**Background**

A supplier of motion parts to machine builders needs a brushless servo motor with a geared output, its own control, a fixed foot bracket and a swinging bracket. Customers chain several of them into small arms, camera heads and pick-and-place axes. They buy it as a finished joint, bolt it between two members and expect spares to fit. About 1,500 are needed a year.

**Goals**

- Rated torque 1.96 N m (2 kg at 100 mm), for up to a quarter of the time.
- A load of 83 N (8.4 kg) across the swinging bracket's mounting face, within the rated torque.
- Stall torque 7.85 N m (8 kg at 100 mm, or 80 kg cm), rarely and for no more than 2 s.
- Unloaded speed 372 degrees/s (62 rpm).
- Swing of at least 100 degrees each way with both brackets fitted.
- Play at the output of no more than 1 degree. The output angle is read in steps of 0.1 degree or finer.

**Constraints**

- With the swinging bracket upright: no more than 75 mm high, 32 mm wide and 55 mm along the shaft, over screw heads. Mass no more than 170 g.
- 12 V supply, 18 W at rated work. RS485 bus and supply share a four-pin connector of 2.5 mm pitch with 3 A contacts, one in and one out.
- Both brackets take four M2.5 screws on a 14 mm circle. Customers' own horns fit a 25-tooth servo spline, 5.9 mm across, with an M3 centre screw.
- Dry indoor use, 0 to 40 °C. It need not hold a load without power.
- This is a middle-priced product: cost matters, but strength for its size sells it.
- The maker is a small precision machining shop. It cannot grind gear teeth, and the volume does not pay for moulds or casting dies.

# The design

## From 8 kg at 100 mm to a motor and a ratio

The 83 N load sets the swinging bracket's reach: 1.96 N m / 83 N = 23.6 mm. I put its mounting face 23.5 mm from the axis.

A bought brushless motor, 18 mm across and 15.5 long, gives 19,200 rpm free and 32 mN m at stall. For 62 rpm the ratio is 19,200 / 62 = 310. At an estimated 79 per cent efficiency the stall torque is 0.032 × 310 × 0.79 = 7.84 N m, so there is no margin, nor any in speed for the train's drag: the motor must give more of both. Rated work asks 1.96 / (310 × 0.79) = 8 mN m of the motor.

## Fitting the train between the walls

| Choice | Taken | Rejected, and why |
|---|---|---|
| Motor position | Beside the output, axes parallel | In line: the motor needs 15.5 mm behind the lower bearing, where 5 are free now; 49.7 + 10 mm along the shaft is over the 55 allowed |
| Reduction | Four spur stages | Three stages: with the last at 3.45, the others need 9.5 each; an 11-tooth pinion of module 0.4 then drives a 42 mm wheel |
| Swinging bracket | Two legs, on a driven horn and a free idler | One leg: 83 N twists 2 mm sheet by about 1.1 degrees |
| Case | Three milled pieces | Die casting: the volume does not pay for dies |

The stages are 10:49, 11:54, 11:41 and 11:38, with modules 0.3, 0.3, 0.4 and 0.5. Wheel widths grow with the load: 1, 1.5, 3.4 and 8 mm. The axes are staggered so that the wheels overlap. The first wheel sets the case's half width: 5.25 off centre + 7.5 radius + 0.3 room + 1.2 wall = 14.25 mm. The case is 28.5 × 46.5 × 34.

## Teeth that cannot be ground

Hardening distorts the teeth, so each mesh needs room. I thin the wheels by 0.05 mm and the pinions by 0.01, because the small pinions have little tip land to spare. Wheel addenda are 0.9 module, which keeps their tips out of the pinions' roots.

The last mesh gives 0.06 / 9.5 rad = 0.36 degrees of play. All four give 0.52. With pin and bearing play I expect about 0.75.

At stall the last mesh carries 7.85 / 0.0095 = 826 N. I estimate 2,310 MPa on its flanks against about 2,400 for case-hardened 16MnCr5, and 870 MPa at the roots. Stalls must therefore stay rare.

An 11-tooth pinion is too thin for a ground bore. Each of the three is cut on its own pin, which turns in bronze bushes at both ends. Its wheel is pressed on the turned-down end of the same teeth.

## Holding the output shaft

Two shielded 6 × 15 × 5 ball bearings stand either side of the output gear, 17.6 mm between centres. The tooth force is 826 / cos 20° = 879 N. The lower bearing takes 879 × 10.5 / 17.6 = 524 N and the upper 355 N, against a static rating of 670 N.

If the bracket jams at its own face, the force is 7.85 / 0.0235 = 334 N. Half of it on the horn raises the upper bearing to about 600 N.

A magnet in the shaft's inner end faces a 12-bit sensor on the board. Reading the output itself keeps gear play out of the measurement: 360 / 4,096 = 0.088 degrees.

## Brackets sized for a stall

The foot is 3 mm aluminium sheet with 3 mm inside bends. The swinging bracket is milled, with a 4 mm web and 2 mm legs. The idler disc floats 0.2 mm each way to take up the tolerance between those legs.

With 2 kg at 100 mm, the load's moment about the swinging web is 19.6 N × 76.5 mm = 1.5 N m. The idler leg can pivot, so the horn leg takes it through the web, with another 9.8 N × 23.5 mm = 0.23 N m from the idler's half of the load. The screw holes leave 14 mm of width there. In 2 mm 5052 sheet that gives 1,730 / 17 mm³ = 102 MPa in shear, against about 110 at yield; at stall it becomes 407 MPa and such a web yields. The brief asks for stalls, so the web is 4 mm thick, inward to keep the reach, and the bracket is milled from 6061-T6 like the case: 6,920 / 62 mm³ = 112 MPa at stall against about 160, and 1,730 / 62 mm³ = 28 MPa at rated torque. Across the web's middle the holes leave only 7.5 mm; the stress there, and fatigue at the threads, must still be calculated. The legs are loaded edgewise and stay 2 mm. The case's corner passes 2 mm from the web, too close for screw heads, so the web's holes are threaded, and no screw may reach more than 4 mm into them.

The foot feels the load's full height. 83 N at 67.75 mm is 5.6 N m, or about 150 MPa in a 2 mm web, against about 190 at yield. With 8 kg pulling sideways 100 mm above the shaft it is 11.3 N m and about 300 MPa, and a 2 mm foot yields too. Hence the 3 mm sheet: 300 × (2/3)² = 133 MPa at stall, and 150 × (2/3)² = 67 MPa under the 83 N.

## Heat, current and leads

At rated torque the motor runs at about three quarters of free speed. It takes about 18 W and delivers 1.96 × 4.9 = 9.6 W, so about 8 W is lost. A quarter of that, 2 W, leaves 0.0078 m² of case at 10 W/m²K with a rise of 26 K, or 66 °C in a 40 °C room; the case needs a hot-surface warning. Continuous rated work would need a metal mounting that draws the heat away.

The motor sits in a close bore with heat-sink compound, and a silicone pad leads the board's heat into its cover. The controller lowers the current as the winding nears 110 °C.

Stall draws 5.9 A through 3 A contacts, so the controller cuts anything above 3 A after 2 s; their maker has yet to be asked whether they bear that. A chain shares those contacts: 3 / 1.5 allows two servos at rated work on one feed; more need another.

The motor's pins plug straight into the board. No cable inside the servo crosses the joint; only a lead to the next servo does.

## What each piece is made of

| Pieces | Material | Process and what it asks |
|---|---|---|
| Middle case, gear cover, board cover | Aluminium 6061-T6 | Milled, anodised; rounded pockets, gear seats of each piece cut in one set-up |
| Base bracket | Aluminium 5052-H32 | Laser, bend, anodise |
| Swing bracket | Aluminium 6061-T6 | Milled, web holes threaded, anodised |
| Output shaft, pinions, wheels | 16MnCr5 | Turned, hobbed, case-hardened; journals and seats ground |
| Drive horn | Stainless 303 | Turned, spline broached |
| Idler disc; idler hub | Aluminium 6061-T6; brass C360 | Turned; hub nickel plated |
| Bushes | Phosphor bronze | Turned, pressed in, then sized |
| Magnet holder | Brass C360 | Turned in one chucking |
| Control board | FR4 | Etched, placed, soldered |
| Thermal pad; insulating film | Silicone; PET | Die-cut |

Motor, ball bearings, magnet, sockets, dowels and screws are bought.

## Building and opening it

1. Press bushes and dowels into the middle case. Fit the motor, with its pinion on, from the board side.
2. Drop in the output shaft, then the first, third and second gears. The upper bearing follows, because it would block the third wheel.
3. Close the gear cover. Its dowels stand 4.5 mm proud and enter before the bushes meet the pins.
4. Press on the horn with the shaft's inner end on an anvil, so that no ball takes the force.
5. Bond in the magnet and its holder, plug in the board and close its cover.
6. Add the foot, the idler and the swinging bracket, which slides on by an open slot.

For service, once both brackets are off, the board comes out from its own side without opening the gears.

## Check against the brief

| Target | Verdict |
|---|---|
| 75 × 32 × 55 mm | Met: 67.75 × 28.5 × 49.7 |
| 170 g | Not shown: pieces as drawn about 154 g; the board's components and grease are to be added, and all weighed |
| 83 N on the bracket | Met at the shaft: 83 × 0.0235 = 1.95 of 1.96 N m. The foot, at about 67 MPa, to be tested |
| Rated torque, quarter duty | To be tested: 26 K rise, and 28 MPa in the swinging web against about 160 at yield |
| Stall 7.85 N m | At the shaft, to be tested with a stronger motor: 7.84 calculated. Through the brackets, to be tested by loading them to stall: 112 MPa in the swinging web against about 160 at yield, 133 in the foot's against about 190 |
| 372 degrees/s | Missed: 19,200 / 310 = 62 rpm before any drag; a faster motor is needed |
| Swing ±100 degrees | Met with empty sockets: the controller stops at 108, the case at about 112. With leads, to be tested: 3.5 mm remains beside a socket at 100; if a plug needs more, the sockets must move |
| Play 1 degree | To be tested: about 0.75 expected |
| Steps of 0.1 degree | Met: 0.088 |
| 12 V, 18 W | 12 V met. 18 W missed at full voltage: 12 × 5.9 × 8 / 32 = 17.7 W, plus no-load current and the board; the controller must limit speed at rated torque |
| Bus, screw patterns, spline | Met: two 4-pin sockets, 2.5 mm, 3 A; four M2.5 on 14 mm; 25 teeth, 5.9 mm, M3 |
| Dry indoor use, 0 to 40 °C | To be tested; only the bearings' shields seal the gears |
| Middle price, 1,500 a year | Not costed, nor the shop's hours added up; both due before release |
| Spares fit | Not shown: needs a tolerance sum across the case pieces |

There is no brake and no hard stop: a load can drive the joint back, and only the controller keeps the bracket off the case. A stop isn't in the model yet, and the closing gap can crush a finger, so customers must guard it. A falling load can strike a hand, so the board shorts the motor's windings whenever the supply is cut or the controller cuts their current: a capacitor behind a diode keeps the three lower transistors of the motor's bridges on. How slowly the load then sinks, and how long the charge lasts, have to be tested.

design.py (build123d, millimetres) builds the pieces and their assembly, and ends with product, the parts list, where each made piece names the folder of its shop programs. Its other words: bodies: what moves as one, the first standing still; joins: how the copies of a body hold; joints: a tree, each at 0 in the pose drawn; couples: gears, screws, belts and cables; cables: drawn only; order: each copy with the way it comes from, and how far; show: about six seconds of the product at work; stands: false if it is held, hung or bolted down; mounted: what a wall, door or bench holds; yearly: how many are made in a year; spec: the ratings, loads, sizes and flows of such a product; drives: what moves each axis; tools: tool points with their payload; tolerances: datums, sizes and fits that matter, by piece. Part 1 of 2:

FILE: design.py
"""Brushless RS485 bus servo, 12 V, 80 kg cm, with its swing bracket and its base bracket.

The servo's pieces are drawn in the servo's own frame: Z along the output shaft toward the drive horn,
Y from the shaft toward the motor, the origin on the shaft in the middle of the case.
"""

import math
from collections import namedtuple

from build123d import *


# ---- Case
CASE_WIDTH = 28.5
CASE_LENGTH = 46.5
CASE_DEPTH = 34
AXIS_FROM_END = 11.25
BOARD_COVER_DEPTH = 5
GEAR_COVER_DEPTH = 8
CORNER_CHAMFER = 1
RIM_CHAMFER = 0.6
SEAM_BREAK = 0.1
WALL = 1.2
LEAD_IN = 0.3  # on seats, spigots and dowel holes
TAPER = LEAD_IN * math.tan(math.radians(30))  # bushes and gear pins have their lead-in at 30 degrees
EDGE_BREAK = 0.15
POCKET_RADIUS = 2.2
CUSP_RADIUS = 0.8
SIDE = CASE_WIDTH / 2
INSIDE = SIDE - WALL
NEAR_END = -AXIS_FROM_END
FAR_END = CASE_LENGTH - AXIS_FROM_END
FRONT = CASE_DEPTH / 2
REAR = -FRONT
FRONT_SEAM = FRONT - GEAR_COVER_DEPTH
REAR_SEAM = REAR + BOARD_COVER_DEPTH

# ---- Screws and their holes
Thread = namedtuple("Thread", "d pitch drill clearance")
M1_6 = Thread(1.6, 0.35, 1.25, 1.8)
M2 = Thread(2, 0.4, 1.6, 2.2)
M2_5 = Thread(2.5, 0.45, 2.05, 2.7)
M3 = Thread(3, 0.5, 2.5, 3.4)
TAP_RUN_OUT = 1.5  # pitches of drilled hole under a thread
CASE_SCREWS = [(-11.5, -8.25), (11.5, -8.25)]
CASE_SCREW_BORE = 4
CASE_SCREW_SINK = 2.1
CASE_SCREW_THREAD = 6.4  # blind threads pass their screws' tips by the tap's lead and the screws' tolerance
COVER_SCREW = (11.8, 25)  # M1.6, keeps the gear cover shut while the base bracket is off
COVER_SCREW_BORE, COVER_SCREW_SINK, COVER_SCREW_THREAD, COVER_SCREW_BOSS_R = 3.3, 1.7, 4.8, 2.45
BASE_SCREW_SPAN = 22
BASE_SCREW_DROP = 32
BASE_SCREWS = [(-BASE_SCREW_SPAN / 2, BASE_SCREW_DROP), (BASE_SCREW_SPAN / 2, BASE_SCREW_DROP)]
FRONT_BASE_THREAD, REAR_BASE_THREAD = 9.3, 8.3  # the same screws close the case without the bracket
MOUNT_ALONG_SHAFT = 12
MOUNT_ALONG_CASE = 24
MOUNT_ACROSS = 16
MOUNT_FIRST = 4
SIDE_THREAD, END_THREAD = 3.2, 2.9
SIDE_HOLES = [(MOUNT_FIRST, MOUNT_ALONG_SHAFT / 2),  # (Y, Z), M2.5; the same in the far side
              (MOUNT_FIRST + MOUNT_ALONG_CASE, MOUNT_ALONG_SHAFT / 2),
              (MOUNT_FIRST + MOUNT_ALONG_CASE, -MOUNT_ALONG_SHAFT / 2)]
END_HOLES = [(-MOUNT_ACROSS / 2, MOUNT_ALONG_SHAFT / 2), (MOUNT_ACROSS / 2, MOUNT_ALONG_SHAFT / 2)]  # (X, Z), M2
DOWEL_D = 2  # ISO 2338
DOWEL_LENGTH = 8
FRONT_DOWEL_PROUD, REAR_DOWEL_PROUD = 4.5, 2.8  # they guide the gear cover before its bushes meet the gear pins
DOWEL_OVER = 0.01  # its m6 tolerance
DOWEL_FREE = 2.03
DOWEL_ROOM = 0.8  # drilled beyond each end
FRONT_DOWELS = [(11.7, -4.2), (-7.5, 32.6)]
REAR_DOWELS = [(-7.6, -9), (7.5, 32.6)]

# ---- Gear train, 310 : 1
Gear = namedtuple("Gear", "module teeth shift backlash addendum", defaults=[1])
PRESSURE_ANGLE = 20
ROOT_FILLET = 0.25  # modules
SHIFT = 0.4
WHEEL_BACKLASH = 0.05  # for flanks that are hardened and not ground; it comes off the wheels, so that the pinions keep their tip land
WHEEL_ADDENDUM = 0.9  # modules; the wheels' tips stay clear of the pinions' roots when the centres close
MOTOR_PINION = Gear(0.3, 10, SHIFT, 0.01)
WHEEL_1 = Gear(0.3, 49, -SHIFT, WHEEL_BACKLASH, WHEEL_ADDENDUM)
PINION_1 = Gear(0.3, 11, SHIFT, 0.01)
WHEEL_2 = Gear(0.3, 54, -SHIFT, WHEEL_BACKLASH, WHEEL_ADDENDUM)
PINION_2 = Gear(0.4, 11, SHIFT, 0.01)
WHEEL_3 = Gear(0.4, 41, -SHIFT, WHEEL_BACKLASH, WHEEL_ADDENDUM)
PINION_3 = Gear(0.5, 11, SHIFT, 0.01)
OUTPUT_GEAR = Gear(0.5, 38, -SHIFT, WHEEL_BACKLASH, WHEEL_ADDENDUM)
WAY_TO_PIN_3, WAY_TO_PIN_2, WAY_TO_PIN_1, WAY_TO_MOTOR = 108, 90, -22, 131  # degrees from X, each from the axis before
GEAR_ROOM = 0.3
DECK = 5.7  # floor under the first wheel
DECK_THICKNESS = 1.8
GEAR_FLOOR = -1.3  # floor under the output gear
CEILING = 13.4  # inside of the gear cover, at the gear pins
END_FLOAT = 0.05
PIN_FLOAT = 0.1  # at each end of a gear pin
MOTOR_PINION_Z = (5.3, 7.3)
WHEEL_1_Z = (6.3, 7.3)
WHEEL_2_Z = (11.3, 12.8)
WHEEL_3_Z = (7.6, 11)
OUTPUT_GEAR_Z = (-0.7, 7.3)
SEAT_1_D, SEAT_2_D, SEAT_3_D = 3.6, 4.8, 6  # the pinions' teeth, turned down and ground to carry the wheels
SEAT_PRESS = 0.016
COLLAR_1_D, COLLAR_2_D, COLLAR_3_D, NECK_3_D = 2.75, 3.6, 4.6, 3.7  # plain thrust faces, under the teeth's roots

# ---- Bushes of the gear pins
Bush = namedtuple("Bush", "bore seat press length flange_d")
BUSH_PRESS = 0.025  # the middle of s7, in H7 seats
SMALL_BUSH = Bush(2, 3.2, BUSH_PRESS, 1.7, 4.4)
MEDIUM_BUSH = Bush(3, 4.2, BUSH_PRESS, 2.8, 5.2)
LARGE_BUSH = Bush(3.5, 4.8, BUSH_PRESS, 3.5, 5.8)
BUSH_FLANGE = 0.3
BUSH_SINK = 0.3  # blind seats are this much deeper than their bushes
JOURNAL_PLAY = 0.01  # ground journals, in bores that are sized again once the bushes are pressed in
JOURNAL_FILLET = 0.15

# ---- Output shaft and its two shielded ball bearings, ISO 15 size 619/6 (696ZZ)
BEARING_BORE, BEARING_D, BEARING_WIDTH = 6, 15, 5
BEARING_INNER_D, BEARING_OUTER_BORE, SHIELD_RECESS = 8.4, 13.2, 0.2
BEARING_FIT = 0.004  # J7 seats
BEARING_PRESS = 0.005  # k5 journals
BEARING_LIP, LIP_BORE = 0.6, 11
SHAFT_FLOAT = 0.1  # off the lip, so that closing the cover cannot clamp the bearings
BEARING_BOSS_R = 8.5
LOWER_BEARING_Z = GEAR_FLOOR - BEARING_WIDTH
UPPER_BEARING_Z = FRONT - BEARING_LIP - SHAFT_FLOAT - BEARING_WIDTH
SHOULDER_D = 7
GEAR_RECESS = (SHOULDER_D / 2, 7.1, 4)  # inner radius, outer radius, depth
SHAFT_FILLET = 0.5
SPLINE_TEETH, SPLINE_D, SPLINE_ROOT_D, SPLINE_ROOT_FLAT = 25, 5.9, 5.4, 0.1  # the 25T servo spline: rolled V grooves of 90 degrees
SPLINE_PRESS = 0.01
SPLINE_RELIEF = 0.6
HORN_FOOT = UPPER_BEARING_Z + BEARING_WIDTH
SPLINE_START = HORN_FOOT - 0.1
SHAFT_END = 21
SHAFT_THREAD = 7.2

# ---- Angle sensor
MAGNET_D, MAGNET_HEIGHT = 4, 2
MAGNET_Z = -9.2  # 1 over the sensor chip
HOLDER_D = 5.6
SPIGOT_HOLE_D, SPIGOT_HOLE_DEPTH, SPIGOT_LENGTH = 3, 5, 3.5  # the holder's spigot in the shaft's end
GLUE_GAP = 0.05

# ---- Motor
MOTOR_D, MOTOR_LENGTH = 18, 15.5
MOTOR_SHAFT_D, MOTOR_SHAFT_LENGTH = 1.5, 3.4
MOTOR_FLAT = 0.55  # from the axis; the flat drives the pinion, retaining compound keeps it on
MOTOR_PILOT_D, MOTOR_PILOT_HEIGHT, MOTOR_PILOT_PLAY = 4.2, 1, 0.02
MOTOR_SCREW_CIRCLE, MOTOR_SCREW_WAY = 11, -20
MOTOR_SCREW_BORE, MOTOR_SCREW_SINK = 3.5, 1.1
MOTOR_THREAD = 3.3
MOTOR_ROOM = 0.05  # filled with heat-sink compound, so that the case cools the can
MOTOR_PINION_PLAY, MOTOR_PINION_PILOT, MOTOR_PINION_LEAD_IN = 0.03, 1.1, 0.4
MOTOR_FACE = DECK - DECK_THICKNESS
ROTOR_D, ROTOR_LENGTH, AIR_GAP = 8.6, 10, 0.2

# ---- The motor's plug: two rows of pins on its terminal block, and their sockets on the board
Strip = namedtuple("Strip", "count pitch pin hole centre")
BRIDGE_X = -0.6
PHASE_STRIP = Strip(6, 2, 0.5, 0.8, (BRIDGE_X, 13.3))  # two contacts of 3 A for each phase
HALL_STRIP = Strip(6, 1.27, 0.4, 0.65, (0, 11))  # Hall sensors and the winding's thermistor
STRIP_WIDTH, STRIP_HEIGHT, STRIP_ENDS, STRIP_LEG = 2, 4.3, 0.4, 2.4
PLUG_PIN_LENGTH, PLUG_BLOCK, PLUG_GAP = 3.2, 1.9, 0.1

# ---- Rooms of the middle case and the gear cover
BAY_FLOOR = LOWER_BEARING_Z - BEARING_LIP
BAY_START, BAY_END = -5.8, 14.2
BAY_SIDE = SIDE - 1  # clear of the sockets' mouths
LOBE_FLOOR = GEAR_FLOOR - WALL
PLUG_FLOOR, PLUG_ROOM_START, PLUG_ROOM_SIDE = -5.6, 9.5, 7.6
CHAMBER_START, CHAMBER_END = 7.2, 23
CHAMBER_STEP_X, CHAMBER_SIDE = 1.2, 8.4
DECK_START, DECK_END, DECK_STEP_X = 6.3, 30.4, 9
DECK_STEP_LEFT, DECK_STEP_RIGHT = 25.8, 20
PIN_BOSS_R = 3
COVER_LEVELS = (UPPER_BEARING_Z, CEILING, FRONT - WALL)

# ---- Board, sockets and board cover
WINDOW_LENGTH, WINDOW_HEIGHT = 12.5, 4.9
WINDOW_Y = 5.5  # a second window in the far side
SOCKET_LENGTH, SOCKET_HEIGHT, SOCKET_DEPTH = 12.4, 4.85, 7.9  # Molex 5268-04A, for the 5264 plug
SOCKET_PITCH, SOCKET_PIN, SOCKET_PIN_BACK, SOCKET_WALL = 2.5, 0.6, 6.6, 0.75
SOCKET_RECESS = 1.25
SOCKET_X = SIDE - SOCKET_RECESS - SOCKET_PIN_BACK
BOARD_THICKNESS = 1
BOARD_ROOM = 0.3
BOARD_SCREWS = [(0, -7.7), (-10.4, 16.5), (10.4, 25.3)]
BOARD_SCREW_THREAD = 4
LEDGE_END, BOARD_RELIEF = 18.5, 0.4  # the board touches the case only on a ledge at each screw
COVER_FLOOR = REAR + 1.3
BOSS_X, NEAR_BOSS_Y, FAR_BOSS_Y, DOWEL_BOSS_Y = 5.7, -5.5, 29.8, -2.2  # edges of the covers' corner bosses
COVER_RADIUS = 1.6
PAD_SIZE = (13, 9, 2.5)  # drawn free; the MOSFETs squeeze it to 1.9
PAD_Y, PAD_RADIUS = 20.2, 1
FILM_D, FILM_THICKNESS = 17, 0.2

# ---- Horn and idler
DISC_D = 19
DISC_HOLE_CIRCLE = 14
IDLER_FACE = -20.3
IDLER_THICKNESS = 2.8
IDLER_FLANGE_D, IDLER_FLANGE = 9.8, 0.8
IDLER_FLOAT = 0.2  # each way; it takes up the tolerance between the swing bracket's legs
HUB_FACE = IDLER_FACE + 2 * IDLER_FLOAT  # the fixed hub stays clear of the bracket
IDLER_RECESS_D = 10
IDLER_BORE, IDLER_PLAY = 8, 0.08  # before anodising and plating
IDLER_COLLAR_D = 11
IDLER_BOSS_D, IDLER_BOSS_HEIGHT = 6, 2
TRACK_WIDTH, TRACK_DEPTH = 3, 0.3  # in the cover, under the tips of the bracket screws
HORN_FACE = 21.2
HORN_FLANGE, HORN_HUB_D, HORN_NOSE_D, HORN_NOSE = 3, 10.6, 8, 0.3
HORN_PILOT, HORN_LEAD_IN = 5.3, 0.45  # drilled for the broach
HORN_SCREW_FLANGE = 7.5
DISC_CHAMFER = 0.3

# ---- Brackets
SWING_LEG, SWING_WEB, SWING_CORNER = 2, 4, 2  # milled; the web bears the twist of a stall
BASE_SHEET = 3
BASE_BEND = 3  # one thickness
SWING_WIDTH = 20.5
SWING_REACH = 23.5
SLOT_WIDTH = 8.6
SLOT_TIP_RADIUS = 2
PILOT_HOLE_D = HORN_SCREW_FLANGE + 0.2  # the horn screw's head centres the far leg
BASE_WIDTH = 27.5
BASE_HEIGHT = 15.3
BASE_PROJECTION = 9
BASE_GAP = CASE_DEPTH + 0.2  # it slips over the case, and its screws draw the legs in
NOTCH_WIDTH, NOTCH_DEPTH, NOTCH_RADIUS = 11.8, 5.1, 1
EAR_RADIUS = 3
WEB_HOLE_D = 8
AXIS_HEIGHT = BASE_PROJECTION + FAR_END
SWING_RANGE = 108  # the swing bracket's web meets the case at 112

UP = (Align.CENTER, Align.CENTER, Align.MIN)
DOWN = (Align.CENTER, Align.CENTER, Align.MAX)


# ---- Gear geometry
def polar(radius, degrees, centre=(0, 0)):
    return (centre[0] + radius * math.cos(math.radians(degrees)), centre[1] + radius * math.sin(math.radians(degrees)))


def tip_d(gear):
    return gear.module * (gear.teeth + 2 * gear.addendum + 2 * gear.shift)


def root_d(gear):
    return gear.module * (gear.teeth - 2.5 + 2 * gear.shift)


def centres(a, b):
    return a.module * (a.teeth + b.teeth) / 2


def flank(gear, outside_d, count):
    """(radius, half the tooth's angle) along the involute, from the root fillet to the tip."""
    pressure = math.radians(PRESSURE_ANGLE)
    pitch_r = gear.module * gear.teeth / 2
    base_r = pitch_r * math.cos(pressure)
    thickness = gear.module * (math.pi / 2 + 2 * gear.shift * math.tan(pressure)) - gear.backlash
    start = max(base_r, root_d(gear) / 2 + ROOT_FILLET * gear.module)
    points = []
    for k in range(count):
        radius = start + (outside_d / 2 - start) * (k / (count - 1)) ** 1.5
        angle = math.acos(min(base_r / radius, 1))
        points.append((radius, math.degrees(thickness / (2 * pitch_r) + math.tan(pressure) - pressure - math.tan(angle) + angle)))
    return points


def gear_outline(gear, outside_d):
    """Involute teeth, the first on +X."""
    side = flank(gear, outside_d, 5)
    root_r, step, fillet_r = root_d(gear) / 2, 360 / gear.teeth, ROOT_FILLET * gear.module
    (start_r, foot), (tip_r, land) = side[0], side[-1]
    toe = math.degrees(fillet_r / root_r)
    with BuildLine() as tooth:
        for way in (-1, 1):
            Spline([polar(radius, way * half) for radius, half in side])
            ThreePointArc(polar(start_r, way * foot), polar(root_r + 0.3 * (start_r - root_r), way * (foot + 0.4 * toe)), polar(root_r, way * (foot + toe)))
        ThreePointArc(polar(tip_r, -land), polar(tip_r, 0), polar(tip_r, land))
        ThreePointArc(polar(root_r, foot + toe), polar(root_r, step / 2), polar(root_r, step - foot - toe))
    with BuildSketch() as outline:
        make_face([edge.rotate(Axis.Z, k * step) for k in range(gear.teeth) for edge in tooth.edges()])
    return outline.sketch


def seat_points(pinion, seat_d):
    """The corners of a wheel's broached hole, which is pressed on its pinion's turned-down teeth."""
    side = [(radius, half - math.degrees(SEAT_PRESS / 4 / radius)) for radius, half in flank(pinion, seat_d - SEAT_PRESS, 3)]
    tooth = [(radius, -half) for radius, half in side] + side[::-1]
    return [polar(radius, k * 360 / pinion.teeth + half) for k in range(pinion.teeth) for radius, half in tooth]


def seat_bore(pinion, seat_d):
    """The least diameter of that hole."""
    return 2 * flank(pinion, seat_d, 2)[0][0]


def spline_points(tight=0):
    """The corners of the spline or, so much tighter across, of the horn's broached hole."""
    side = [(d / 2, math.degrees((SPLINE_ROOT_FLAT + d - SPLINE_ROOT_D) / d)) for d in (SPLINE_ROOT_D, SPLINE_D)]
    groove = [(radius, -half) for radius, half in side[::-1]] + side
    return [polar(radius - tight / 2, k * 360 / SPLINE_TEETH + half) for k in range(SPLINE_TEETH) for radius, half in groove]


def meshed(wheel, wheel_turn, pinion, way):
    """The turn at which a pinion, lying that way from the wheel, has its teeth in the wheel's gaps."""
    phase = (way - wheel_turn) * wheel.teeth / 360
    return (way + 180 - (0.5 - phase) * 360 / pinion.teeth) % (360 / pinion.teeth)


PIN_3 = polar(centres(OUTPUT_GEAR, PINION_3), WAY_TO_PIN_3)
PIN_2 = polar(centres(WHEEL_3, PINION_2), WAY_TO_PIN_2, PIN_3)
PIN_1 = polar(centres(WHEEL_2, PINION_1), WAY_TO_PIN_1, PIN_2)
MOTOR = polar(centres(WHEEL_1, MOTOR_PINION), WAY_TO_MOTOR, PIN_1)
TURN_3 = meshed(OUTPUT_GEAR, 0, PINION_3, WAY_TO_PIN_3)
TURN_2 = meshed(WHEEL_3, TURN_3, PINION_2, WAY_TO_PIN_2)
TURN_1 = meshed(WHEEL_2, TURN_2, PINION_1, WAY_TO_PIN_1)
TURN_MOTOR = meshed(WHEEL_1, TURN_1, MOTOR_PINION, WAY_TO_MOTOR)
MOTOR_HOLES = [polar(MOTOR_SCREW_CIRCLE / 2, MOTOR_SCREW_WAY + angle) for angle in (0, 180)]
MOTOR_SCREWS = [(MOTOR[0] + x, MOTOR[1] + y) for x, y in MOTOR_HOLES]
DISC_HOLES = [polar(DISC_HOLE_CIRCLE / 2, angle) for angle in (0, 180, 270, 90)]
GEAR_ROOM_R = tip_d(OUTPUT_GEAR) / 2 + GEAR_ROOM

# Each gear pin as (diameter, up to Z) from its lower end; the first entry is where it starts.
LOW_SHOULDER = DECK + BUSH_FLANGE + PIN_FLOAT
HIGH_SHOULDER = CEILING - BUSH_FLANGE - PIN_FLOAT
SMALL_JOURNAL, MEDIUM_JOURNAL, LARGE_JOURNAL = (bush.bore - JOURNAL_PLAY for bush in (SMALL_BUSH, MEDIUM_BUSH, LARGE_BUSH))
PIN_START, PIN_END = DECK - SMALL_BUSH.length + PIN_FLOAT, CEILING + SMALL_BUSH.length
PIN_1_STEPS = [(0, PIN_START), (SMALL_JOURNAL, LOW_SHOULDER), (COLLAR_1_D, WHEEL_1_Z[0]), (SEAT_1_D, WHEEL_1_Z[1]),
               (tip_d(PINION_1), WHEEL_2_Z[1]), (COLLAR_1_D, HIGH_SHOULDER), (SMALL_JOURNAL, PIN_END)]
PIN_2_STEPS = [(0, PIN_START), (SMALL_JOURNAL, LOW_SHOULDER), (COLLAR_2_D, WHEEL_3_Z[0]), (tip_d(PINION_2), WHEEL_2_Z[0]),
               (SEAT_2_D, WHEEL_2_Z[1]), (COLLAR_2_D, HIGH_SHOULDER), (SMALL_JOURNAL, PIN_END)]
PIN_3_STEPS = [(0, GEAR_FLOOR - LARGE_BUSH.length), (LARGE_JOURNAL, GEAR_FLOOR + BUSH_FLANGE + PIN_FLOAT), (COLLAR_3_D, OUTPUT_GEAR_Z[0]),
               (tip_d(PINION_3), WHEEL_3_Z[0]), (SEAT_3_D, WHEEL_3_Z[1]), (NECK_3_D, HIGH_SHOULDER), (MEDIUM_JOURNAL, CEILING + MEDIUM_BUSH.length)]
SHAFT_JOURNAL = BEARING_BORE + BEARING_PRESS
SHAFT_STEPS = [(0, LOWER_BEARING_Z), (SHAFT_JOURNAL, GEAR_FLOOR), (SHOULDER_D, OUTPUT_GEAR_Z[0]), (tip_d(OUTPUT_GEAR), OUTPUT_GEAR_Z[1]),
               (SHOULDER_D, UPPER_BEARING_Z), (SHAFT_JOURNAL, SPLINE_START), (SPLINE_ROOT_D, SPLINE_START + SPLINE_RELIEF), (SPLINE_D, SHAFT_END)]


# ---- Features, cut into the part that is being built; holes go down from the current locations
def plain_hole(d, depth):
    Cylinder(d / 2, depth, align=DOWN, mode=Mode.SUBTRACT)


def seat(d, depth, lead_in=LEAD_IN, widening=None):
    plain_hole(d, depth)
    Cone(d / 2, d / 2 + (widening or lead_in), lead_in, align=DOWN, mode=Mode.SUBTRACT)


def drill_depth(thread, depth):
    return depth + TAP_RUN_OUT * thread.pitch


def tapped_hole(thread, depth):
    plain_hole(thread.d, depth)
    plain_hole(thread.drill, drill_depth(thread, depth))


def on_top(z, points=((0, 0),)):
    return Locations(*[Location((x, y, z)) for x, y in points])


def from_below(z, points=((0, 0),)):
    return Locations(*[Location((x, y, z), (180, 0, 0)) for x, y in points])


def pocket(outline, z0, z1):
    extrude(Plane.XY.offset(z0) * outline, amount=z1 - z0, dir=(0, 0, 1), mode=Mode.SUBTRACT)


def turned(points):
    """Revolves a half section of (radius, Z) about Z."""
    with BuildSketch(Plane.XZ) as section:
        Polygon(*points, align=None)
    revolve(section.sketch, Axis.Z)


def round_edges(part, z, d):
    return [edge for edge in part.edges().filter_by(GeomType.CIRCLE) if abs(edge.arc_center.Z - z) < 1e-4 and abs(edge.radius - d / 2) < 1e-4]


def taper(part, z, d):
    """The slim lead-in on the end of a diameter."""
    end = next(face for face in part.faces().filter_by(Plane.XY) if abs(face.center().Z - z) < 1e-4)
    chamfer(round_edges(part, z, d), TAPER, LEAD_IN, reference=end)


def corners(sketch, inward):
    """The sharp corners of a pocket's outline that point into it (metal cusps) or out of it."""
    face, found = sketch.face(), []
    for vertex in face.vertices():
        inside = sum(face.is_inside(polar(0.05, angle, (vertex.X, vertex.Y))) for angle in range(5, 360, 10))
        if inside > 19 if inward else inside < 17:
            found.append(vertex)
    return found


# ---- Outlines of the case and its rooms
def case_outline():
    with BuildSketch() as outline:
        with Locations((0, (NEAR_END + FAR_END) / 2)):
            Rectangle(CASE_WIDTH, CASE_LENGTH)
        chamfer(outline.vertices(), CORNER_CHAMFER)
    return outline.sketch


def round_corners(outline, radius=POCKET_RADIUS):
    fillet(corners(outline, False), radius)
    fillet(corners(outline, True), CUSP_RADIUS)


def deck_outline():
    """The shallow room of the motor pinion and the first and third wheels; it leaves metal round the mounting holes."""
    with BuildSketch() as outline:
        Polygon((INSIDE, DECK_START), (INSIDE, DECK_STEP_RIGHT), (DECK_STEP_X, DECK_STEP_RIGHT), (DECK_STEP_X, DECK_END), (-DECK_STEP_X, DECK_END),
                (-DECK_STEP_X, DECK_STEP_LEFT), (-INSIDE, DECK_STEP_LEFT), (-INSIDE, PIN_3[1]), (0, PIN_3[1]), (0, DECK_START), align=None)
        fillet(corners(outline, False), POCKET_RADIUS)
        Circle(GEAR_ROOM_R)
        for pin, wheel in ((PIN_1, WHEEL_1), (PIN_3, WHEEL_3)):
            with Locations(pin):
                Circle(tip_d(wheel) / 2 + GEAR_ROOM)
    return outline.sketch


def gear_well_outline():
    """The deep room of the output gear and its pinion."""
    with BuildSketch() as outline:
        Circle(GEAR_ROOM_R)
        with Locations(PIN_3):
            Circle(tip_d(PINION_3) / 2 + GEAR_ROOM)
        fillet(corners(outline, True), CUSP_RADIUS)
    return outline.sketch


def chamber_outline():
    """The motor's close bore, and beside it the room of the bulk capacitor."""
    with BuildSketch() as outline:
        Polygon((CHAMBER_STEP_X, CHAMBER_START), (INSIDE, CHAMBER_START), (INSIDE, CHAMBER_END), (CHAMBER_STEP_X, CHAMBER_END), align=None)
        Circle(GEAR_ROOM_R + WALL, mode=Mode.SUBTRACT)
        with Locations(MOTOR):
            Circle(MOTOR_D / 2 + MOTOR_ROOM)
        round_corners(outline)
    return outline.sketch


def bay_outline():
    """The room of the sockets and the sensor magnet; it runs into the chamber."""
    with BuildSketch() as outline:
        Polygon((-BAY_SIDE, BAY_START), (BAY_SIDE, BAY_START), (BAY_SIDE, CHAMBER_END), (-CHAMBER_SIDE, CHAMBER_END), (-CHAMBER_SIDE, BAY_END),
                (-BAY_SIDE, BAY_END), align=None)
        round_corners(outline)
    return outline.sketch


def rounded_room(x0, y0, x1, y1):
    with Locations(((x0 + x1) / 2, (y0 + y1) / 2)):
        RectangleRounded(abs(x1 - x0), abs(y1 - y0), POCKET_RADIUS)


def plug_room_outline():
    """The step in the bay's floor that takes the motor's terminal block and backs it up."""
    with BuildSketch() as outline:
        rounded_room(-PLUG_ROOM_SIDE, PLUG_ROOM_START, PLUG_ROOM_SIDE, CHAMBER_END)
    return outline.sketch


def lobe_outlines():
    """Two pockets that lighten the floor beside the lower bearing."""
    with BuildSketch() as outline:
        for way in (-1, 1):
            rounded_room(way * BEARING_BOSS_R, BAY_START, way * INSIDE, BAY_END)
    return outline.sketch


def side_pocket_outline():
    """A deep pocket that lightens the case beside the third pinion."""
    with BuildSketch() as outline:
        rounded_room(-BEARING_BOSS_R, CHAMBER_START, -INSIDE, BAY_END)
    return outline.sketch


def gear_cover_outline(level):
    """The room in the gear cover: 0 over the gears, 1 round the bearing's boss, 2 round the gear pins' boss as well."""
    with BuildSketch() as outline:
        half = [(INSIDE, DOWEL_BOSS_Y), (INSIDE, FAR_BOSS_Y), (BOSS_X, FAR_BOSS_Y), (BOSS_X, FAR_END - WALL)]
        x, y = (value - COVER_SCREW_BOSS_R for value in COVER_SCREW)
        Polygon(half[0], (INSIDE, y), (x, y), (x, FAR_BOSS_Y), *half[2:], *[(-x, y) for x, y in half[::-1]], align=None)
        with Locations(PIN_2):
            Circle(tip_d(WHEEL_2) / 2 + GEAR_ROOM)
        if level == 0:
            Circle(GEAR_ROOM_R)
        else:
            Circle(BEARING_BOSS_R, mode=Mode.SUBTRACT)
        if level == 2:
            add(pin_boss_outline(), mode=Mode.SUBTRACT)
        round_corners(outline, COVER_RADIUS)
    return outline.sketch


def pin_boss_outline():
    with BuildSketch() as outline:
        Polygon((PIN_3[0], 0), (PIN_1[0], 0), PIN_1, PIN_2, align=None)
        offset(amount=PIN_BOSS_R)
    return outline.sketch


def board_outline(room=0):
    """The room in the board cover or, less its room all round, the board."""
    half = [(BOSS_X - room, NEAR_END + WALL + room), (BOSS_X - room, NEAR_BOSS_Y + room), (INSIDE - room, NEAR_BOSS_Y + room),
            (INSIDE - room, FAR_BOSS_Y - room), (BOSS_X - room, FAR_BOSS_Y - room), (BOSS_X - room, FAR_END - WALL - room)]
    with BuildSketch() as outline:
        Polygon(*half, *[(-x, y) for x, y in half[::-1]], align=None)
        fillet(corners(outline, False), COVER_RADIUS - room)
        fillet(corners(outline, True), CUSP_RADIUS + room)
    return outline.sketch


def relief_outline():
    """Where the middle case stands back from the board's copper."""
    with BuildSketch() as outline:
        Polygon((-CHAMBER_SIDE, BAY_END), (CHAMBER_SIDE, BAY_END), (CHAMBER_SIDE, FAR_BOSS_Y), (BOSS_X, FAR_BOSS_Y), (BOSS_X, FAR_END - WALL),
                (-BOSS_X, FAR_END - WALL), (-BOSS_X, FAR_BOSS_Y), (-INSIDE, FAR_BOSS_Y), (-INSIDE, LEDGE_END), (-CHAMBER_SIDE, LEDGE_END), align=None)
        round_corners(outline, COVER_RADIUS)
    return outline.sketch


# ---- The case
def make_middle_case():
    with BuildPart() as case:
        extrude(Plane.XY.offset(REAR_SEAM) * case_outline(), amount=FRONT_SEAM - REAR_SEAM)
        # Gear side
        pocket(deck_outline(), DECK, FRONT_SEAM)
        pocket(gear_well_outline(), GEAR_FLOOR, DECK)
        with on_top(GEAR_FLOOR):
            seat(BEARING_D + BEARING_FIT, BEARING_WIDTH)
            plain_hole(LIP_BORE, GEAR_FLOOR - BAY_FLOOR)
        with on_top(GEAR_FLOOR, [PIN_3]):
            seat(LARGE_BUSH.seat, LARGE_BUSH.length + BUSH_SINK)
        with on_top(DECK, [PIN_1, PIN_2]):
            seat(SMALL_BUSH.seat, DECK_THICKNESS)
        with on_top(DECK, [MOTOR]):
            plain_hole(MOTOR_PILOT_D, DECK_THICKNESS)
        with on_top(DECK, MOTOR_SCREWS):
            plain_hole(MOTOR_SCREW_BORE, MOTOR_SCREW_SINK)
            plain_hole(M1_6.clearance, DECK_THICKNESS)
        with on_top(FRONT_SEAM, [COVER_SCREW]):
            tapped_hole(M1_6, COVER_SCREW_THREAD)
        # Board side
        pocket(chamber_outline(), REAR_SEAM, MOTOR_FACE)
        pocket(bay_outline(), REAR_SEAM, BAY_FLOOR)
        pocket(plug_room_outline(), BAY_FLOOR, PLUG_FLOOR)
        pocket(lobe_outlines(), BAY_FLOOR, LOBE_FLOOR)
        pocket(side_pocket_outline(), LOBE_FLOOR, MOTOR_FACE)
        pocket(relief_outline(), REAR_SEAM, REAR_SEAM + BOARD_RELIEF)
        with Locations((0, WINDOW_Y, REAR_SEAM)):
            Box(CASE_WIDTH, WINDOW_LENGTH, WINDOW_HEIGHT, align=UP, mode=Mode.SUBTRACT)
        with from_below(REAR_SEAM, BOARD_SCREWS):
            tapped_hole(M1_6, BOARD_SCREW_THREAD)
        # Both seams
        for face, z, dowels, proud, base_thread in ((on_top, FRONT_SEAM, FRONT_DOWELS, FRONT_DOWEL_PROUD, FRONT_BASE_THREAD),
                                                    (from_below, REAR_SEAM, REAR_DOWELS, REAR_DOWEL_PROUD, REAR_BASE_THREAD)):
            with face(z, CASE_SCREWS):
                tapped_hole(M2, CASE_SCREW_THREAD)
            with face(z, BASE_SCREWS):
                tapped_hole(M2_5, base_thread)
            with face(z, dowels):
                seat(DOWEL_D, DOWEL_LENGTH - proud + DOWEL_ROOM)
        # Mounting holes
        with Locations(*[Location((way * SIDE, y, z), (0, way * 90, 0)) for way in (-1, 1) for y, z in SIDE_HOLES]):
            tapped_hole(M2_5, SIDE_THREAD)
        with Locations(*[Location((x, NEAR_END, z), (90, 0, 0)) for x, z in END_HOLES]):
            tapped_hole(M2, END_THREAD)
    return case.part


def make_gear_cover():
    with BuildPart() as cover:
        extrude(Plane.XY.offset(FRONT_SEAM) * case_outline(), amount=GEAR_COVER_DEPTH)
        chamfer(cover.edges().group_by(Axis.Z)[-1], RIM_CHAMFER)
        chamfer(cover.edges().group_by(Axis.Z)[0], SEAM_BREAK)
        for level, depth in enumerate(COVER_LEVELS):
            pocket(gear_cover_outline(level), FRONT_SEAM, depth)
        with from_below(UPPER_BEARING_Z):
            seat(BEARING_D + BEARING_FIT, BEARING_WIDTH + SHAFT_FLOAT)
            plain_hole(LIP_BORE, GEAR_COVER_DEPTH)
        for bush, pins in ((SMALL_BUSH, [PIN_1, PIN_2]), (MEDIUM_BUSH, [PIN_3])):
            with from_below(CEILING, pins):
                seat(bush.seat, bush.length + BUSH_SINK)
        with from_below(FRONT_SEAM, FRONT_DOWELS):
            seat(DOWEL_FREE, FRONT_DOWEL_PROUD + DOWEL_ROOM)
        with on_top(FRONT, [COVER_SCREW]):
            plain_hole(COVER_SCREW_BORE, COVER_SCREW_SINK)
            plain_hole(M1_6.clearance, GEAR_COVER_DEPTH)
        with on_top(FRONT, CASE_SCREWS):
            plain_hole(CASE_SCREW_BORE, CASE_SCREW_SINK)
            plain_hole(M2.clearance, GEAR_COVER_DEPTH)
        with on_top(FRONT, BASE_SCREWS):
            plain_hole(M2_5.clearance, GEAR_COVER_DEPTH)
    return cover.part


def make_board_cover():
    with BuildPart() as cover:
        extrude(Plane.XY.offset(REAR) * case_outline(), amount=BOARD_COVER_DEPTH)
        chamfer(cover.edges().group_by(Axis.Z)[0], RIM_CHAMFER)
        chamfer(cover.edges().group_by(Axis.Z)[-1], SEAM_BREAK)
        with from_below(REAR):
            Cylinder((IDLER_BOSS_D - IDLER_PLAY) / 2, IDLER_BOSS_HEIGHT, align=UP)
        chamfer(cover.edges().group_by(Axis.Z)[0], LEAD_IN)
        pocket(board_outline(), COVER_FLOOR, REAR_SEAM)
        with BuildSketch(Plane.XY.offset(REAR)):
            Circle((DISC_HOLE_CIRCLE + TRACK_WIDTH) / 2)
            Circle((DISC_HOLE_CIRCLE - TRACK_WIDTH) / 2, mode=Mode.SUBTRACT)
        extrude(amount=TRACK_DEPTH, mode=Mode.SUBTRACT)
        with from_below(REAR - IDLER_BOSS_HEIGHT):
            plain_hole(M2_5.d, BOARD_COVER_DEPTH)
        with on_top(REAR_SEAM, REAR_DOWELS):
            seat(DOWEL_FREE, REAR_DOWEL_PROUD + DOWEL_ROOM)
        with from_below(REAR, CASE_SCREWS):
            plain_hole(CASE_SCREW_BORE, CASE_SCREW_SINK)
            plain_hole(M2.clearance, BOARD_COVER_DEPTH)
        with from_below(REAR, BASE_SCREWS):
            plain_hole(M2_5.clearance, BOARD_COVER_DEPTH)
    return cover.part


# ---- The gear train
def shaft_section(steps):
    """The half section of a stepped shaft, as (radius, Z)."""
    sides = [point for (_, z0), (d, z1) in zip(steps, steps[1:]) for point in ((d / 2, z0), (d / 2, z1))]
    return [(0, steps[0][1]), *sides, (0, steps[-1][1])]


def step_span(steps, *diameters):
    """From where to where a shaft has these diameters."""
    found = [(z0, z1) for (_, z0), (d, z1) in zip(steps, steps[1:]) if d in diameters]
    return found[0][0], found[-1][1]


def cut_teeth(gear, span):
    with BuildSketch() as gaps:
        Circle(tip_d(gear))
        add(gear_outline(gear, tip_d(gear) + 0.1 * gear.module), mode=Mode.SUBTRACT)
    pocket(gaps.sketch, *span)


def gear_pin(steps, pinion, seat_d, way):
    """A pinion cut on its pin; the wheel is pressed on the turned-down end of the teeth, from above (way 1) or below (-1)."""
    (_, start), (low_d, low_shoulder), *_, (_, high_shoulder), (high_d, end) = steps
    with BuildPart() as pin:
        turned(shaft_section(steps))
        fillet(round_edges(pin, low_shoulder, low_d) + round_edges(pin, high_shoulder, high_d), JOURNAL_FILLET)
        for z, d in ((start, low_d), (end, high_d), (step_span(steps, seat_d)[way > 0], seat_d)):
            taper(pin, z, d)
        cut_teeth(pinion, step_span(steps, tip_d(pinion), seat_d))
    return pin.part


def gear_wheel(gear, span, pinion, seat_d, way):
    with BuildPart() as wheel:
        with BuildSketch(Plane.XY.offset(span[0])):
            add(gear_outline(gear, tip_d(gear)))
            Polygon(*seat_points(pinion, seat_d), align=None, mode=Mode.SUBTRACT)
        extrude(amount=span[1] - span[0])
        with from_below(span[0]) if way > 0 else on_top(span[1]):
            Cone(seat_bore(pinion, seat_d) / 2 - EDGE_BREAK, seat_bore(pinion, seat_d) / 2 + EDGE_BREAK, 2 * EDGE_BREAK, align=DOWN, mode=Mode.SUBTRACT)
    return wheel.part


def make_first_pinion():
    return gear_pin(PIN_1_STEPS, PINION_1, SEAT_1_D, -1)


def make_second_pinion():
    return gear_pin(PIN_2_STEPS, PINION_2, SEAT_2_D, 1)


def make_third_pinion():
    return gear_pin(PIN_3_STEPS, PINION_3, SEAT_3_D, 1)


def make_first_wheel():
    return gear_wheel(WHEEL_1, WHEEL_1_Z, PINION_1, SEAT_1_D, -1)


def make_second_wheel():
    return gear_wheel(WHEEL_2, WHEEL_2_Z, PINION_2, SEAT_2_D, 1)


def make_third_wheel():
    return gear_wheel(WHEEL_3, WHEEL_3_Z, PINION_3, SEAT_3_D, 1)


def motor_pinion_bore():
    with BuildSketch() as section:
        Circle((MOTOR_SHAFT_D + MOTOR_PINION_PLAY) / 2)
        with Locations((MOTOR_FLAT + MOTOR_PINION_PLAY / 2, 0)):
            Rectangle(MOTOR_SHAFT_D, MOTOR_SHAFT_D, align=(Align.MIN, Align.CENTER), mode=Mode.SUBTRACT)
    return section.sketch


def make_motor_pinion():
    with BuildPart() as pinion:
        extrude(Plane.XY.offset(MOTOR_PINION_Z[0]) * gear_outline(MOTOR_PINION, tip_d(MOTOR_PINION)), amount=MOTOR_PINION_Z[1] - MOTOR_PINION_Z[0], dir=(0, 0, 1))
        pocket(motor_pinion_bore(), *MOTOR_PINION_Z)
        with from_below(MOTOR_PINION_Z[0]):
            seat(MOTOR_PINION_PILOT, MOTOR_SHAFT_LENGTH, MOTOR_PINION_LEAD_IN)
    return pinion.part


def make_output_shaft():
    inner, outer, depth = GEAR_RECESS
    with BuildPart() as shaft:
        turned(shaft_section(SHAFT_STEPS))
        ends = shaft.edges().group_by(Axis.Z)
        chamfer(ends[0] + ends[-1], LEAD_IN)
        taper(shaft, SPLINE_START, SHAFT_JOURNAL)
        with BuildSketch(Plane.XY.offset(OUTPUT_GEAR_Z[0])):
            Circle(outer)
            Circle(inner, mode=Mode.SUBTRACT)
        extrude(amount=depth, mode=Mode.SUBTRACT)
        floor = OUTPUT_GEAR_Z[0] + depth
        fillet(round_edges(shaft, floor, 2 * inner) + round_edges(shaft, floor, 2 * outer) + round_edges(shaft, OUTPUT_GEAR_Z[1], SHOULDER_D), SHAFT_FILLET)
        cut_teeth(OUTPUT_GEAR, OUTPUT_GEAR_Z)
        with BuildSketch(Plane.XY.offset(SPLINE_START + SPLINE_RELIEF)):
            Circle(SPLINE_D)
            Polygon(*spline_points(), align=None, mode=Mode.SUBTRACT)
        extrude(amount=SHAFT_END - SPLINE_START, mode=Mode.SUBTRACT)
        with on_top(SHAFT_END):
            tapped_hole(M3, SHAFT_THREAD)
        with from_below(LOWER_BEARING_Z):
            seat(SPIGOT_HOLE_D, SPIGOT_HOLE_DEPTH)
    return shaft.part


def flanged_bush(bush):
    """The flange stands on Z = 0, the seat hangs below it."""
    with BuildPart() as part:
        Cylinder(bush.flange_d / 2, BUSH_FLANGE, align=UP)
        Cylinder((bush.seat + bush.press) / 2, bush.length, align=DOWN)
        taper(part, -bush.length, bush.seat + bush.press)
        with on_top(BUSH_FLANGE):
            seat(bush.bore, bush.length + BUSH_FLANGE, LEAD_IN, TAPER)
    return part.part


def make_small_bush():
    return flanged_bush(SMALL_BUSH)


def make_medium_bush():
    return flanged_bush(MEDIUM_BUSH)


def make_large_bush():
    return flanged_bush(LARGE_BUSH)


def make_magnet_holder():
    with BuildPart() as holder:
        with on_top(MAGNET_Z):
            Cylinder(HOLDER_D / 2, LOWER_BEARING_Z - MAGNET_Z, align=UP)
        with on_top(LOWER_BEARING_Z):
            Cylinder((SPIGOT_HOLE_D - GLUE_GAP) / 2, SPIGOT_LENGTH, align=UP)
        chamfer(holder.edges().group_by(Axis.Z)[-1], LEAD_IN)
        chamfer(round_edges(holder, MAGNET_Z, HOLDER_D), EDGE_BREAK)
        with from_below(MAGNET_Z):
            seat(MAGNET_D + GLUE_GAP, MAGNET_HEIGHT)
    return holder.part


# ---- Horn and idler
def make_drive_horn():
    nose = HORN_FOOT + HORN_NOSE
    with BuildPart() as horn:
        turned([(0, HORN_FOOT), (HORN_NOSE_D / 2, HORN_FOOT), (HORN_NOSE_D / 2, nose), (HORN_HUB_D / 2, nose),
                (HORN_HUB_D / 2, HORN_FACE - HORN_FLANGE), (DISC_D / 2, HORN_FACE - HORN_FLANGE), (DISC_D / 2, HORN_FACE), (0, HORN_FACE)])
        chamfer(round_edges(horn, HORN_FACE, DISC_D) + round_edges(horn, HORN_FACE - HORN_FLANGE, DISC_D), DISC_CHAMFER)
        with from_below(HORN_FOOT):
            seat(HORN_PILOT, HORN_FACE - HORN_FOOT, HORN_LEAD_IN)
        with BuildSketch(Plane.XY.offset(HORN_FOOT)):
            Polygon(*spline_points(SPLINE_PRESS), align=None)
        extrude(amount=HORN_FACE - HORN_FOOT, mode=Mode.SUBTRACT)
        with on_top(HORN_FACE, DISC_HOLES):
            plain_hole(M2_5.d, HORN_FLANGE)
    return horn.part


def make_idler_disc():
    back, floor = IDLER_FACE + IDLER_THICKNESS, HUB_FACE + IDLER_FLANGE + IDLER_FLOAT
    with BuildPart() as disc:
        with on_top(IDLER_FACE):
            Cylinder(DISC_D / 2, IDLER_THICKNESS, align=UP)
        chamfer(disc.edges().filter_by(GeomType.CIRCLE), DISC_CHAMFER)
        with on_top(back):
            Cylinder(IDLER_COLLAR_D / 2, REAR - IDLER_FLOAT - back, align=UP)
        with from_below(IDLER_FACE):
            plain_hole(IDLER_RECESS_D, floor - IDLER_FACE)
        with from_below(floor):
            seat(IDLER_BORE, IDLER_THICKNESS)
        with from_below(IDLER_FACE, DISC_HOLES):
            plain_hole(M2_5.d, IDLER_THICKNESS)
    return disc.part

def make_idler_hub():
    journal = IDLER_BORE - IDLER_PLAY
    with BuildPart() as hub:
        turned([(0, HUB_FACE), (IDLER_FLANGE_D / 2, HUB_FACE), (IDLER_FLANGE_D / 2, HUB_FACE + IDLER_FLANGE),
                (journal / 2, HUB_FACE + IDLER_FLANGE), (journal / 2, REAR), (0, REAR)])
        chamfer(round_edges(hub, HUB_FACE, IDLER_FLANGE_D), EDGE_BREAK)
        taper(hub, REAR, journal)
        with on_top(REAR):
            seat(IDLER_BOSS_D, IDLER_BOSS_HEIGHT + END_FLOAT, LEAD_IN, TAPER)
            plain_hole(M2_5.clearance, REAR - HUB_FACE)
    return hub.part


# ---- Brackets: the web lies on Z = 0, the legs stand up across Y
def web_holes(disc_screw_d, mount_screw_d):
    with BuildSketch() as holes:
        Circle(WEB_HOLE_D / 2)
        with Locations(*DISC_HOLES):
            Circle(disc_screw_d / 2)
        with GridLocations(MOUNT_ACROSS, MOUNT_ALONG_SHAFT, 2, 2):
            Circle(mount_screw_d / 2)
    return holes.sketch


def swing_leg(slotted):
    """A leg seen along the shaft, Y up from the web's outer face."""
    with BuildSketch() as leg:
        Rectangle(SWING_WIDTH, SWING_REACH, align=(Align.CENTER, Align.MIN))
        with Locations((0, SWING_REACH)):
            Circle(SWING_WIDTH / 2)
            Circle((SLOT_WIDTH if slotted else PILOT_HOLE_D) / 2, mode=Mode.SUBTRACT)
            if slotted:
                Rectangle(SLOT_WIDTH, SWING_WIDTH, align=(Align.CENTER, Align.MIN), mode=Mode.SUBTRACT)
        if slotted:
            fillet(leg.vertices().group_by(Axis.Y)[-1], SLOT_TIP_RADIUS)
        with Locations(*[(x, y + SWING_REACH) for x, y in (DISC_HOLES[:3] if slotted else DISC_HOLES)]):
            Circle(M2_5.clearance / 2, mode=Mode.SUBTRACT)
    return leg.sketch


def base_leg():
    with BuildSketch() as leg:
        Rectangle(BASE_WIDTH, BASE_HEIGHT, align=(Align.CENTER, Align.MIN))
        with Locations((0, BASE_HEIGHT)):
            RectangleRounded(NOTCH_WIDTH, 2 * NOTCH_DEPTH, NOTCH_RADIUS, mode=Mode.SUBTRACT)
        fillet(leg.vertices().group_by(Axis.Y)[-1], EAR_RADIUS)
        with Locations(*[(x, AXIS_HEIGHT - y) for x, y in BASE_SCREWS]):
            Circle(M2_5.clearance / 2, mode=Mode.SUBTRACT)
    return leg.sketch


def u_bracket(width, gap, thickness, web, radius, near_leg, far_leg, holes):
    """The thickness is that of the legs, the radius that of the inside corners."""
    bend = radius + web
    with BuildPart() as bracket:
        with BuildSketch(Plane.YZ):
            with Locations((0, 2 * bend)):
                RectangleRounded(gap + 2 * thickness, 4 * bend, radius + thickness)
                RectangleRounded(gap, 4 * bend - 2 * web, radius, mode=Mode.SUBTRACT)
            Rectangle(2 * gap, 2 * bend, mode=Mode.INTERSECT)
        extrude(amount=width / 2, both=True)
        for way, leg in ((-1, near_leg), (1, far_leg)):
            with BuildSketch(Plane.XZ.offset(-way * gap / 2)):
                add(leg)
                Rectangle(2 * width, 2 * bend, mode=Mode.SUBTRACT)
            extrude(amount=thickness, dir=(0, way, 0))
        pocket(holes, 0, web)
    return bracket.part


def make_swing_bracket():
    # The case passes too close to the web for screw heads, so the web's holes are threaded
    return u_bracket(SWING_WIDTH, HORN_FACE - IDLER_FACE, SWING_LEG, SWING_WEB, SWING_CORNER,
                     swing_leg(slotted=True), swing_leg(slotted=False), web_holes(M2_5.d, M2.d))


def make_base_bracket():
    return u_bracket(BASE_WIDTH, BASE_GAP, BASE_SHEET, BASE_SHEET, BASE_BEND,
                     base_leg(), base_leg(), web_holes(M2_5.clearance, M2.clearance))


# ---- Board and its insulation
def strip_pins(strip):
    return [(strip.centre[0] + (k - (strip.count - 1) / 2) * strip.pitch, strip.centre[1]) for k in range(strip.count)]


def strip_length(strip):
    return strip.count * strip.pitch + STRIP_ENDS


def make_control_board():
    """The bare board; its upper face, with the sockets and the angle sensor, lies against the middle case."""
    with BuildPart() as board:
        extrude(board_outline(BOARD_ROOM), amount=BOARD_THICKNESS, dir=(0, 0, 1))
        with on_top(BOARD_THICKNESS, BOARD_SCREWS):
            plain_hole(M1_6.clearance, BOARD_THICKNESS)
        with on_top(BOARD_THICKNESS, [(way * SOCKET_X, WINDOW_Y + (k - 1.5) * SOCKET_PITCH) for way in (-1, 1) for k in range(4)]):
            plain_hole(SOCKET_PIN + 0.25, BOARD_THICKNESS)
        for strip in (PHASE_STRIP, HALL_STRIP):
            with on_top(BOARD_THICKNESS, strip_pins(strip)):
                plain_hole(strip.hole, BOARD_THICKNESS)
    return board.part


def make_thermal_pad():
    with BuildPart() as pad:
        with BuildSketch():
            RectangleRounded(*PAD_SIZE[:2], PAD_RADIUS)
        extrude(amount=PAD_SIZE[2])
    return pad.part


def make_insulating_film():
    with BuildPart() as film:
        Cylinder(FILM_D / 2, FILM_THICKNESS, align=UP)
    return film.part


# ---- Bought parts
def make_motor_stator():
    """The can with its winding, its pilot, and the terminal block whose pins face the board; its face is Z = 0."""
    block_z = REAR_SEAM + STRIP_HEIGHT + PLUG_GAP - MOTOR_FACE
    with BuildPart() as stator:
        Cylinder(MOTOR_D / 2, MOTOR_LENGTH, align=DOWN)
        Cylinder((MOTOR_PILOT_D - MOTOR_PILOT_PLAY) / 2, MOTOR_PILOT_HEIGHT, align=UP)
        chamfer(stator.edges().group_by(Axis.Z)[-1] + round_edges(stator, 0, MOTOR_D), LEAD_IN)
        with Locations((-MOTOR[0], -MOTOR[1], block_z)):
            for strip in (PHASE_STRIP, HALL_STRIP):
                x, y = strip.centre[0], strip.centre[1] - STRIP_WIDTH / 2
                with Locations((x, y)):
                    Box(strip_length(strip), MOTOR[1] - y, PLUG_BLOCK, align=(Align.CENTER, Align.MIN, Align.MIN))
                with Locations(*strip_pins(strip)):
                    Box(strip.pin, strip.pin, PLUG_PIN_LENGTH, align=DOWN)
        with on_top(-MOTOR_LENGTH / 2):
            Cylinder(ROTOR_D / 2 + AIR_GAP, ROTOR_LENGTH + 2 * END_FLOAT, mode=Mode.SUBTRACT)
        with on_top(MOTOR_PILOT_HEIGHT):
            plain_hole(MOTOR_SHAFT_D + 0.04, MOTOR_PILOT_HEIGHT + MOTOR_LENGTH)
        with on_top(0, MOTOR_HOLES):
            plain_hole(M1_6.d, MOTOR_THREAD)
    return stator.part


def make_motor_rotor():
    """The shaft with its four-pole magnet."""
    with BuildPart() as rotor:
        with on_top(MOTOR_SHAFT_LENGTH):
            Cylinder(MOTOR_SHAFT_D / 2, MOTOR_SHAFT_LENGTH + MOTOR_LENGTH - 0.3, align=DOWN)
        chamfer(rotor.edges().group_by(Axis.Z)[-1], EDGE_BREAK)
        with Locations((MOTOR_FLAT, 0, MOTOR_PINION_Z[0] - MOTOR_FACE)):
            Box(MOTOR_SHAFT_D, MOTOR_SHAFT_D, MOTOR_SHAFT_LENGTH, align=(Align.MIN, Align.CENTER, Align.MIN), mode=Mode.SUBTRACT)
        with on_top(-MOTOR_LENGTH / 2):
            Cylinder(ROTOR_D / 2, ROTOR_LENGTH)
    return rotor.part


def make_bearing_inner_ring():
    with BuildPart() as ring:
        Cylinder(BEARING_INNER_D / 2, BEARING_WIDTH, align=UP)
        with on_top(BEARING_WIDTH):
            plain_hole(BEARING_BORE, BEARING_WIDTH)
        chamfer(round_edges(ring, 0, BEARING_BORE) + round_edges(ring, BEARING_WIDTH, BEARING_BORE), EDGE_BREAK)
    return ring.part


def make_bearing_outer_ring():
    # The outer ring, the balls, their cage and both shields are one solid
    with BuildPart() as ring:
        Cylinder(BEARING_D / 2, BEARING_WIDTH, align=UP)
        chamfer(ring.edges().filter_by(GeomType.CIRCLE), EDGE_BREAK)
        with on_top(BEARING_WIDTH):
            plain_hole(BEARING_INNER_D + 0.01, BEARING_WIDTH)
            plain_hole(BEARING_OUTER_BORE, SHIELD_RECESS)
        with from_below(0):
            plain_hole(BEARING_OUTER_BORE, SHIELD_RECESS)
    return ring.part


def make_magnet():
    with BuildPart() as magnet:
        Cylinder(MAGNET_D / 2, MAGNET_HEIGHT, align=UP)
        chamfer(magnet.edges().filter_by(GeomType.CIRCLE), EDGE_BREAK)
    return magnet.part


def make_bus_socket():
    """It stands on Z = 0 with its mouth toward +X; the origin is the middle of its row of legs."""
    mouth = Plane.YZ.offset(SOCKET_PIN_BACK)
    with BuildPart() as socket:
        with BuildSketch(mouth):
            Rectangle(SOCKET_LENGTH, SOCKET_HEIGHT, align=(Align.CENTER, Align.MIN))
        extrude(amount=-SOCKET_DEPTH)
        with BuildSketch(mouth):
            with Locations((0, SOCKET_HEIGHT / 2)):
                Rectangle(SOCKET_LENGTH - 2 * SOCKET_WALL, SOCKET_HEIGHT - 2 * SOCKET_WALL)
            with Locations((0, SOCKET_WALL)):
                Rectangle(3 * SOCKET_PITCH, SOCKET_WALL)  # keyway for the plug's ribs
        extrude(amount=-5, mode=Mode.SUBTRACT)
        with BuildSketch(mouth.offset(-5)):
            with Locations((0, 1.9)):
                with GridLocations(SOCKET_PITCH, 0, 4, 1):
                    Rectangle(SOCKET_PIN, SOCKET_PIN)
        extrude(amount=3.4)
        with GridLocations(0, SOCKET_PITCH, 1, 4):
            Box(SOCKET_PIN, SOCKET_PIN, 2.6, align=DOWN)
    return socket.part


def socket_strip(strip):
    """A row of spring contacts with funnels; it stands on Z = 0 and its legs hang below."""
    funnel = strip.pitch / 2 - 0.1
    with BuildPart() as socket:
        Box(strip_length(strip), STRIP_WIDTH, STRIP_HEIGHT, align=UP)
        with GridLocations(strip.pitch, 0, strip.count, 1):
            Box(strip.pin, strip.pin / 2, STRIP_LEG, align=DOWN)
            with on_top(STRIP_HEIGHT):
                Box(strip.pin, strip.pin, PLUG_PIN_LENGTH + 0.3, align=DOWN, mode=Mode.SUBTRACT)
                Cone(0, funnel, funnel, align=DOWN, mode=Mode.SUBTRACT)
    return socket.part


def make_phase_socket():
    return socket_strip(PHASE_STRIP)


def make_hall_socket():
    return socket_strip(HALL_STRIP)


def make_dowel():
    with BuildPart() as dowel:
        Cylinder((DOWEL_D + DOWEL_OVER) / 2, DOWEL_LENGTH, align=UP)
        chamfer(dowel.edges().filter_by(GeomType.CIRCLE), 0.2)
    return dowel.part


def socket_screw(thread, length, head_d, key):
    """ISO 4762"""
    with BuildPart() as screw:
        Cylinder(head_d / 2, thread.d, align=UP)
        fillet(screw.edges().group_by(Axis.Z)[-1], 0.1 * thread.d)
        Cylinder(thread.d / 2, length, align=DOWN)
        chamfer(screw.edges().group_by(Axis.Z)[0], 0.6 * thread.pitch)
        with BuildSketch(Plane.XY.offset(thread.d)):
            RegularPolygon(key / 2, 6, major_radius=False, rotation=30)
        extrude(amount=-0.55 * thread.d, mode=Mode.SUBTRACT)
    return screw.part


def pan_screw(thread, length, head_d, head_height, flange=None):
    """ISO 7045, cross recessed; flange is the diameter and thickness of a washer head."""
    with BuildPart() as screw:
        with BuildSketch(Plane.XZ):
            with BuildLine():
                Polyline((0, head_height), (0, 0), (head_d / 2, 0), (head_d / 2, 0.45 * head_height))
                ThreePointArc((head_d / 2, 0.45 * head_height), (0.41 * head_d, 0.79 * head_height), (0.22 * head_d, head_height))
                Line((0.22 * head_d, head_height), (0, head_height))
            make_face()
        revolve(axis=Axis.Z)
        if flange:
            Cylinder(flange[0] / 2, flange[1], align=UP)
        Cylinder(thread.d / 2, length, align=DOWN)
        chamfer(screw.edges().group_by(Axis.Z)[0], 0.6 * thread.pitch)
        for plane in (Plane.XZ, Plane.YZ):
            with BuildSketch(plane):
                Polygon((-0.1 * head_d, 0.25 * head_height), (0.1 * head_d, 0.25 * head_height), (0.36 * head_d, 1.1 * head_height),
                        (-0.36 * head_d, 1.1 * head_height), align=None)
            extrude(amount=0.08 * head_d, both=True, mode=Mode.SUBTRACT)
    return screw.part


def make_rear_case_screw():
    return socket_screw(M2, 8, 3.8, 1.5)


def make_front_case_screw():
    return socket_screw(M2, 10, 3.8, 1.5)


def make_cover_screw():
    return socket_screw(M1_6, 10, 3, 1.5)


def make_rear_base_screw():
    return socket_screw(M2_5, 12, 4.5, 2)


def make_front_base_screw():
    return socket_screw(M2_5, 16, 4.5, 2)


def make_bracket_screw():
    return pan_screw(M2_5, 5, 5, 2.1)


def make_idler_screw():
    return pan_screw(M2_5, 4, 4.6, 2.1, flange=(6, 0.7))


def make_horn_screw():
    return pan_screw(M3, 6, 5.4, 2.4, flange=(HORN_SCREW_FLANGE, 0.7))
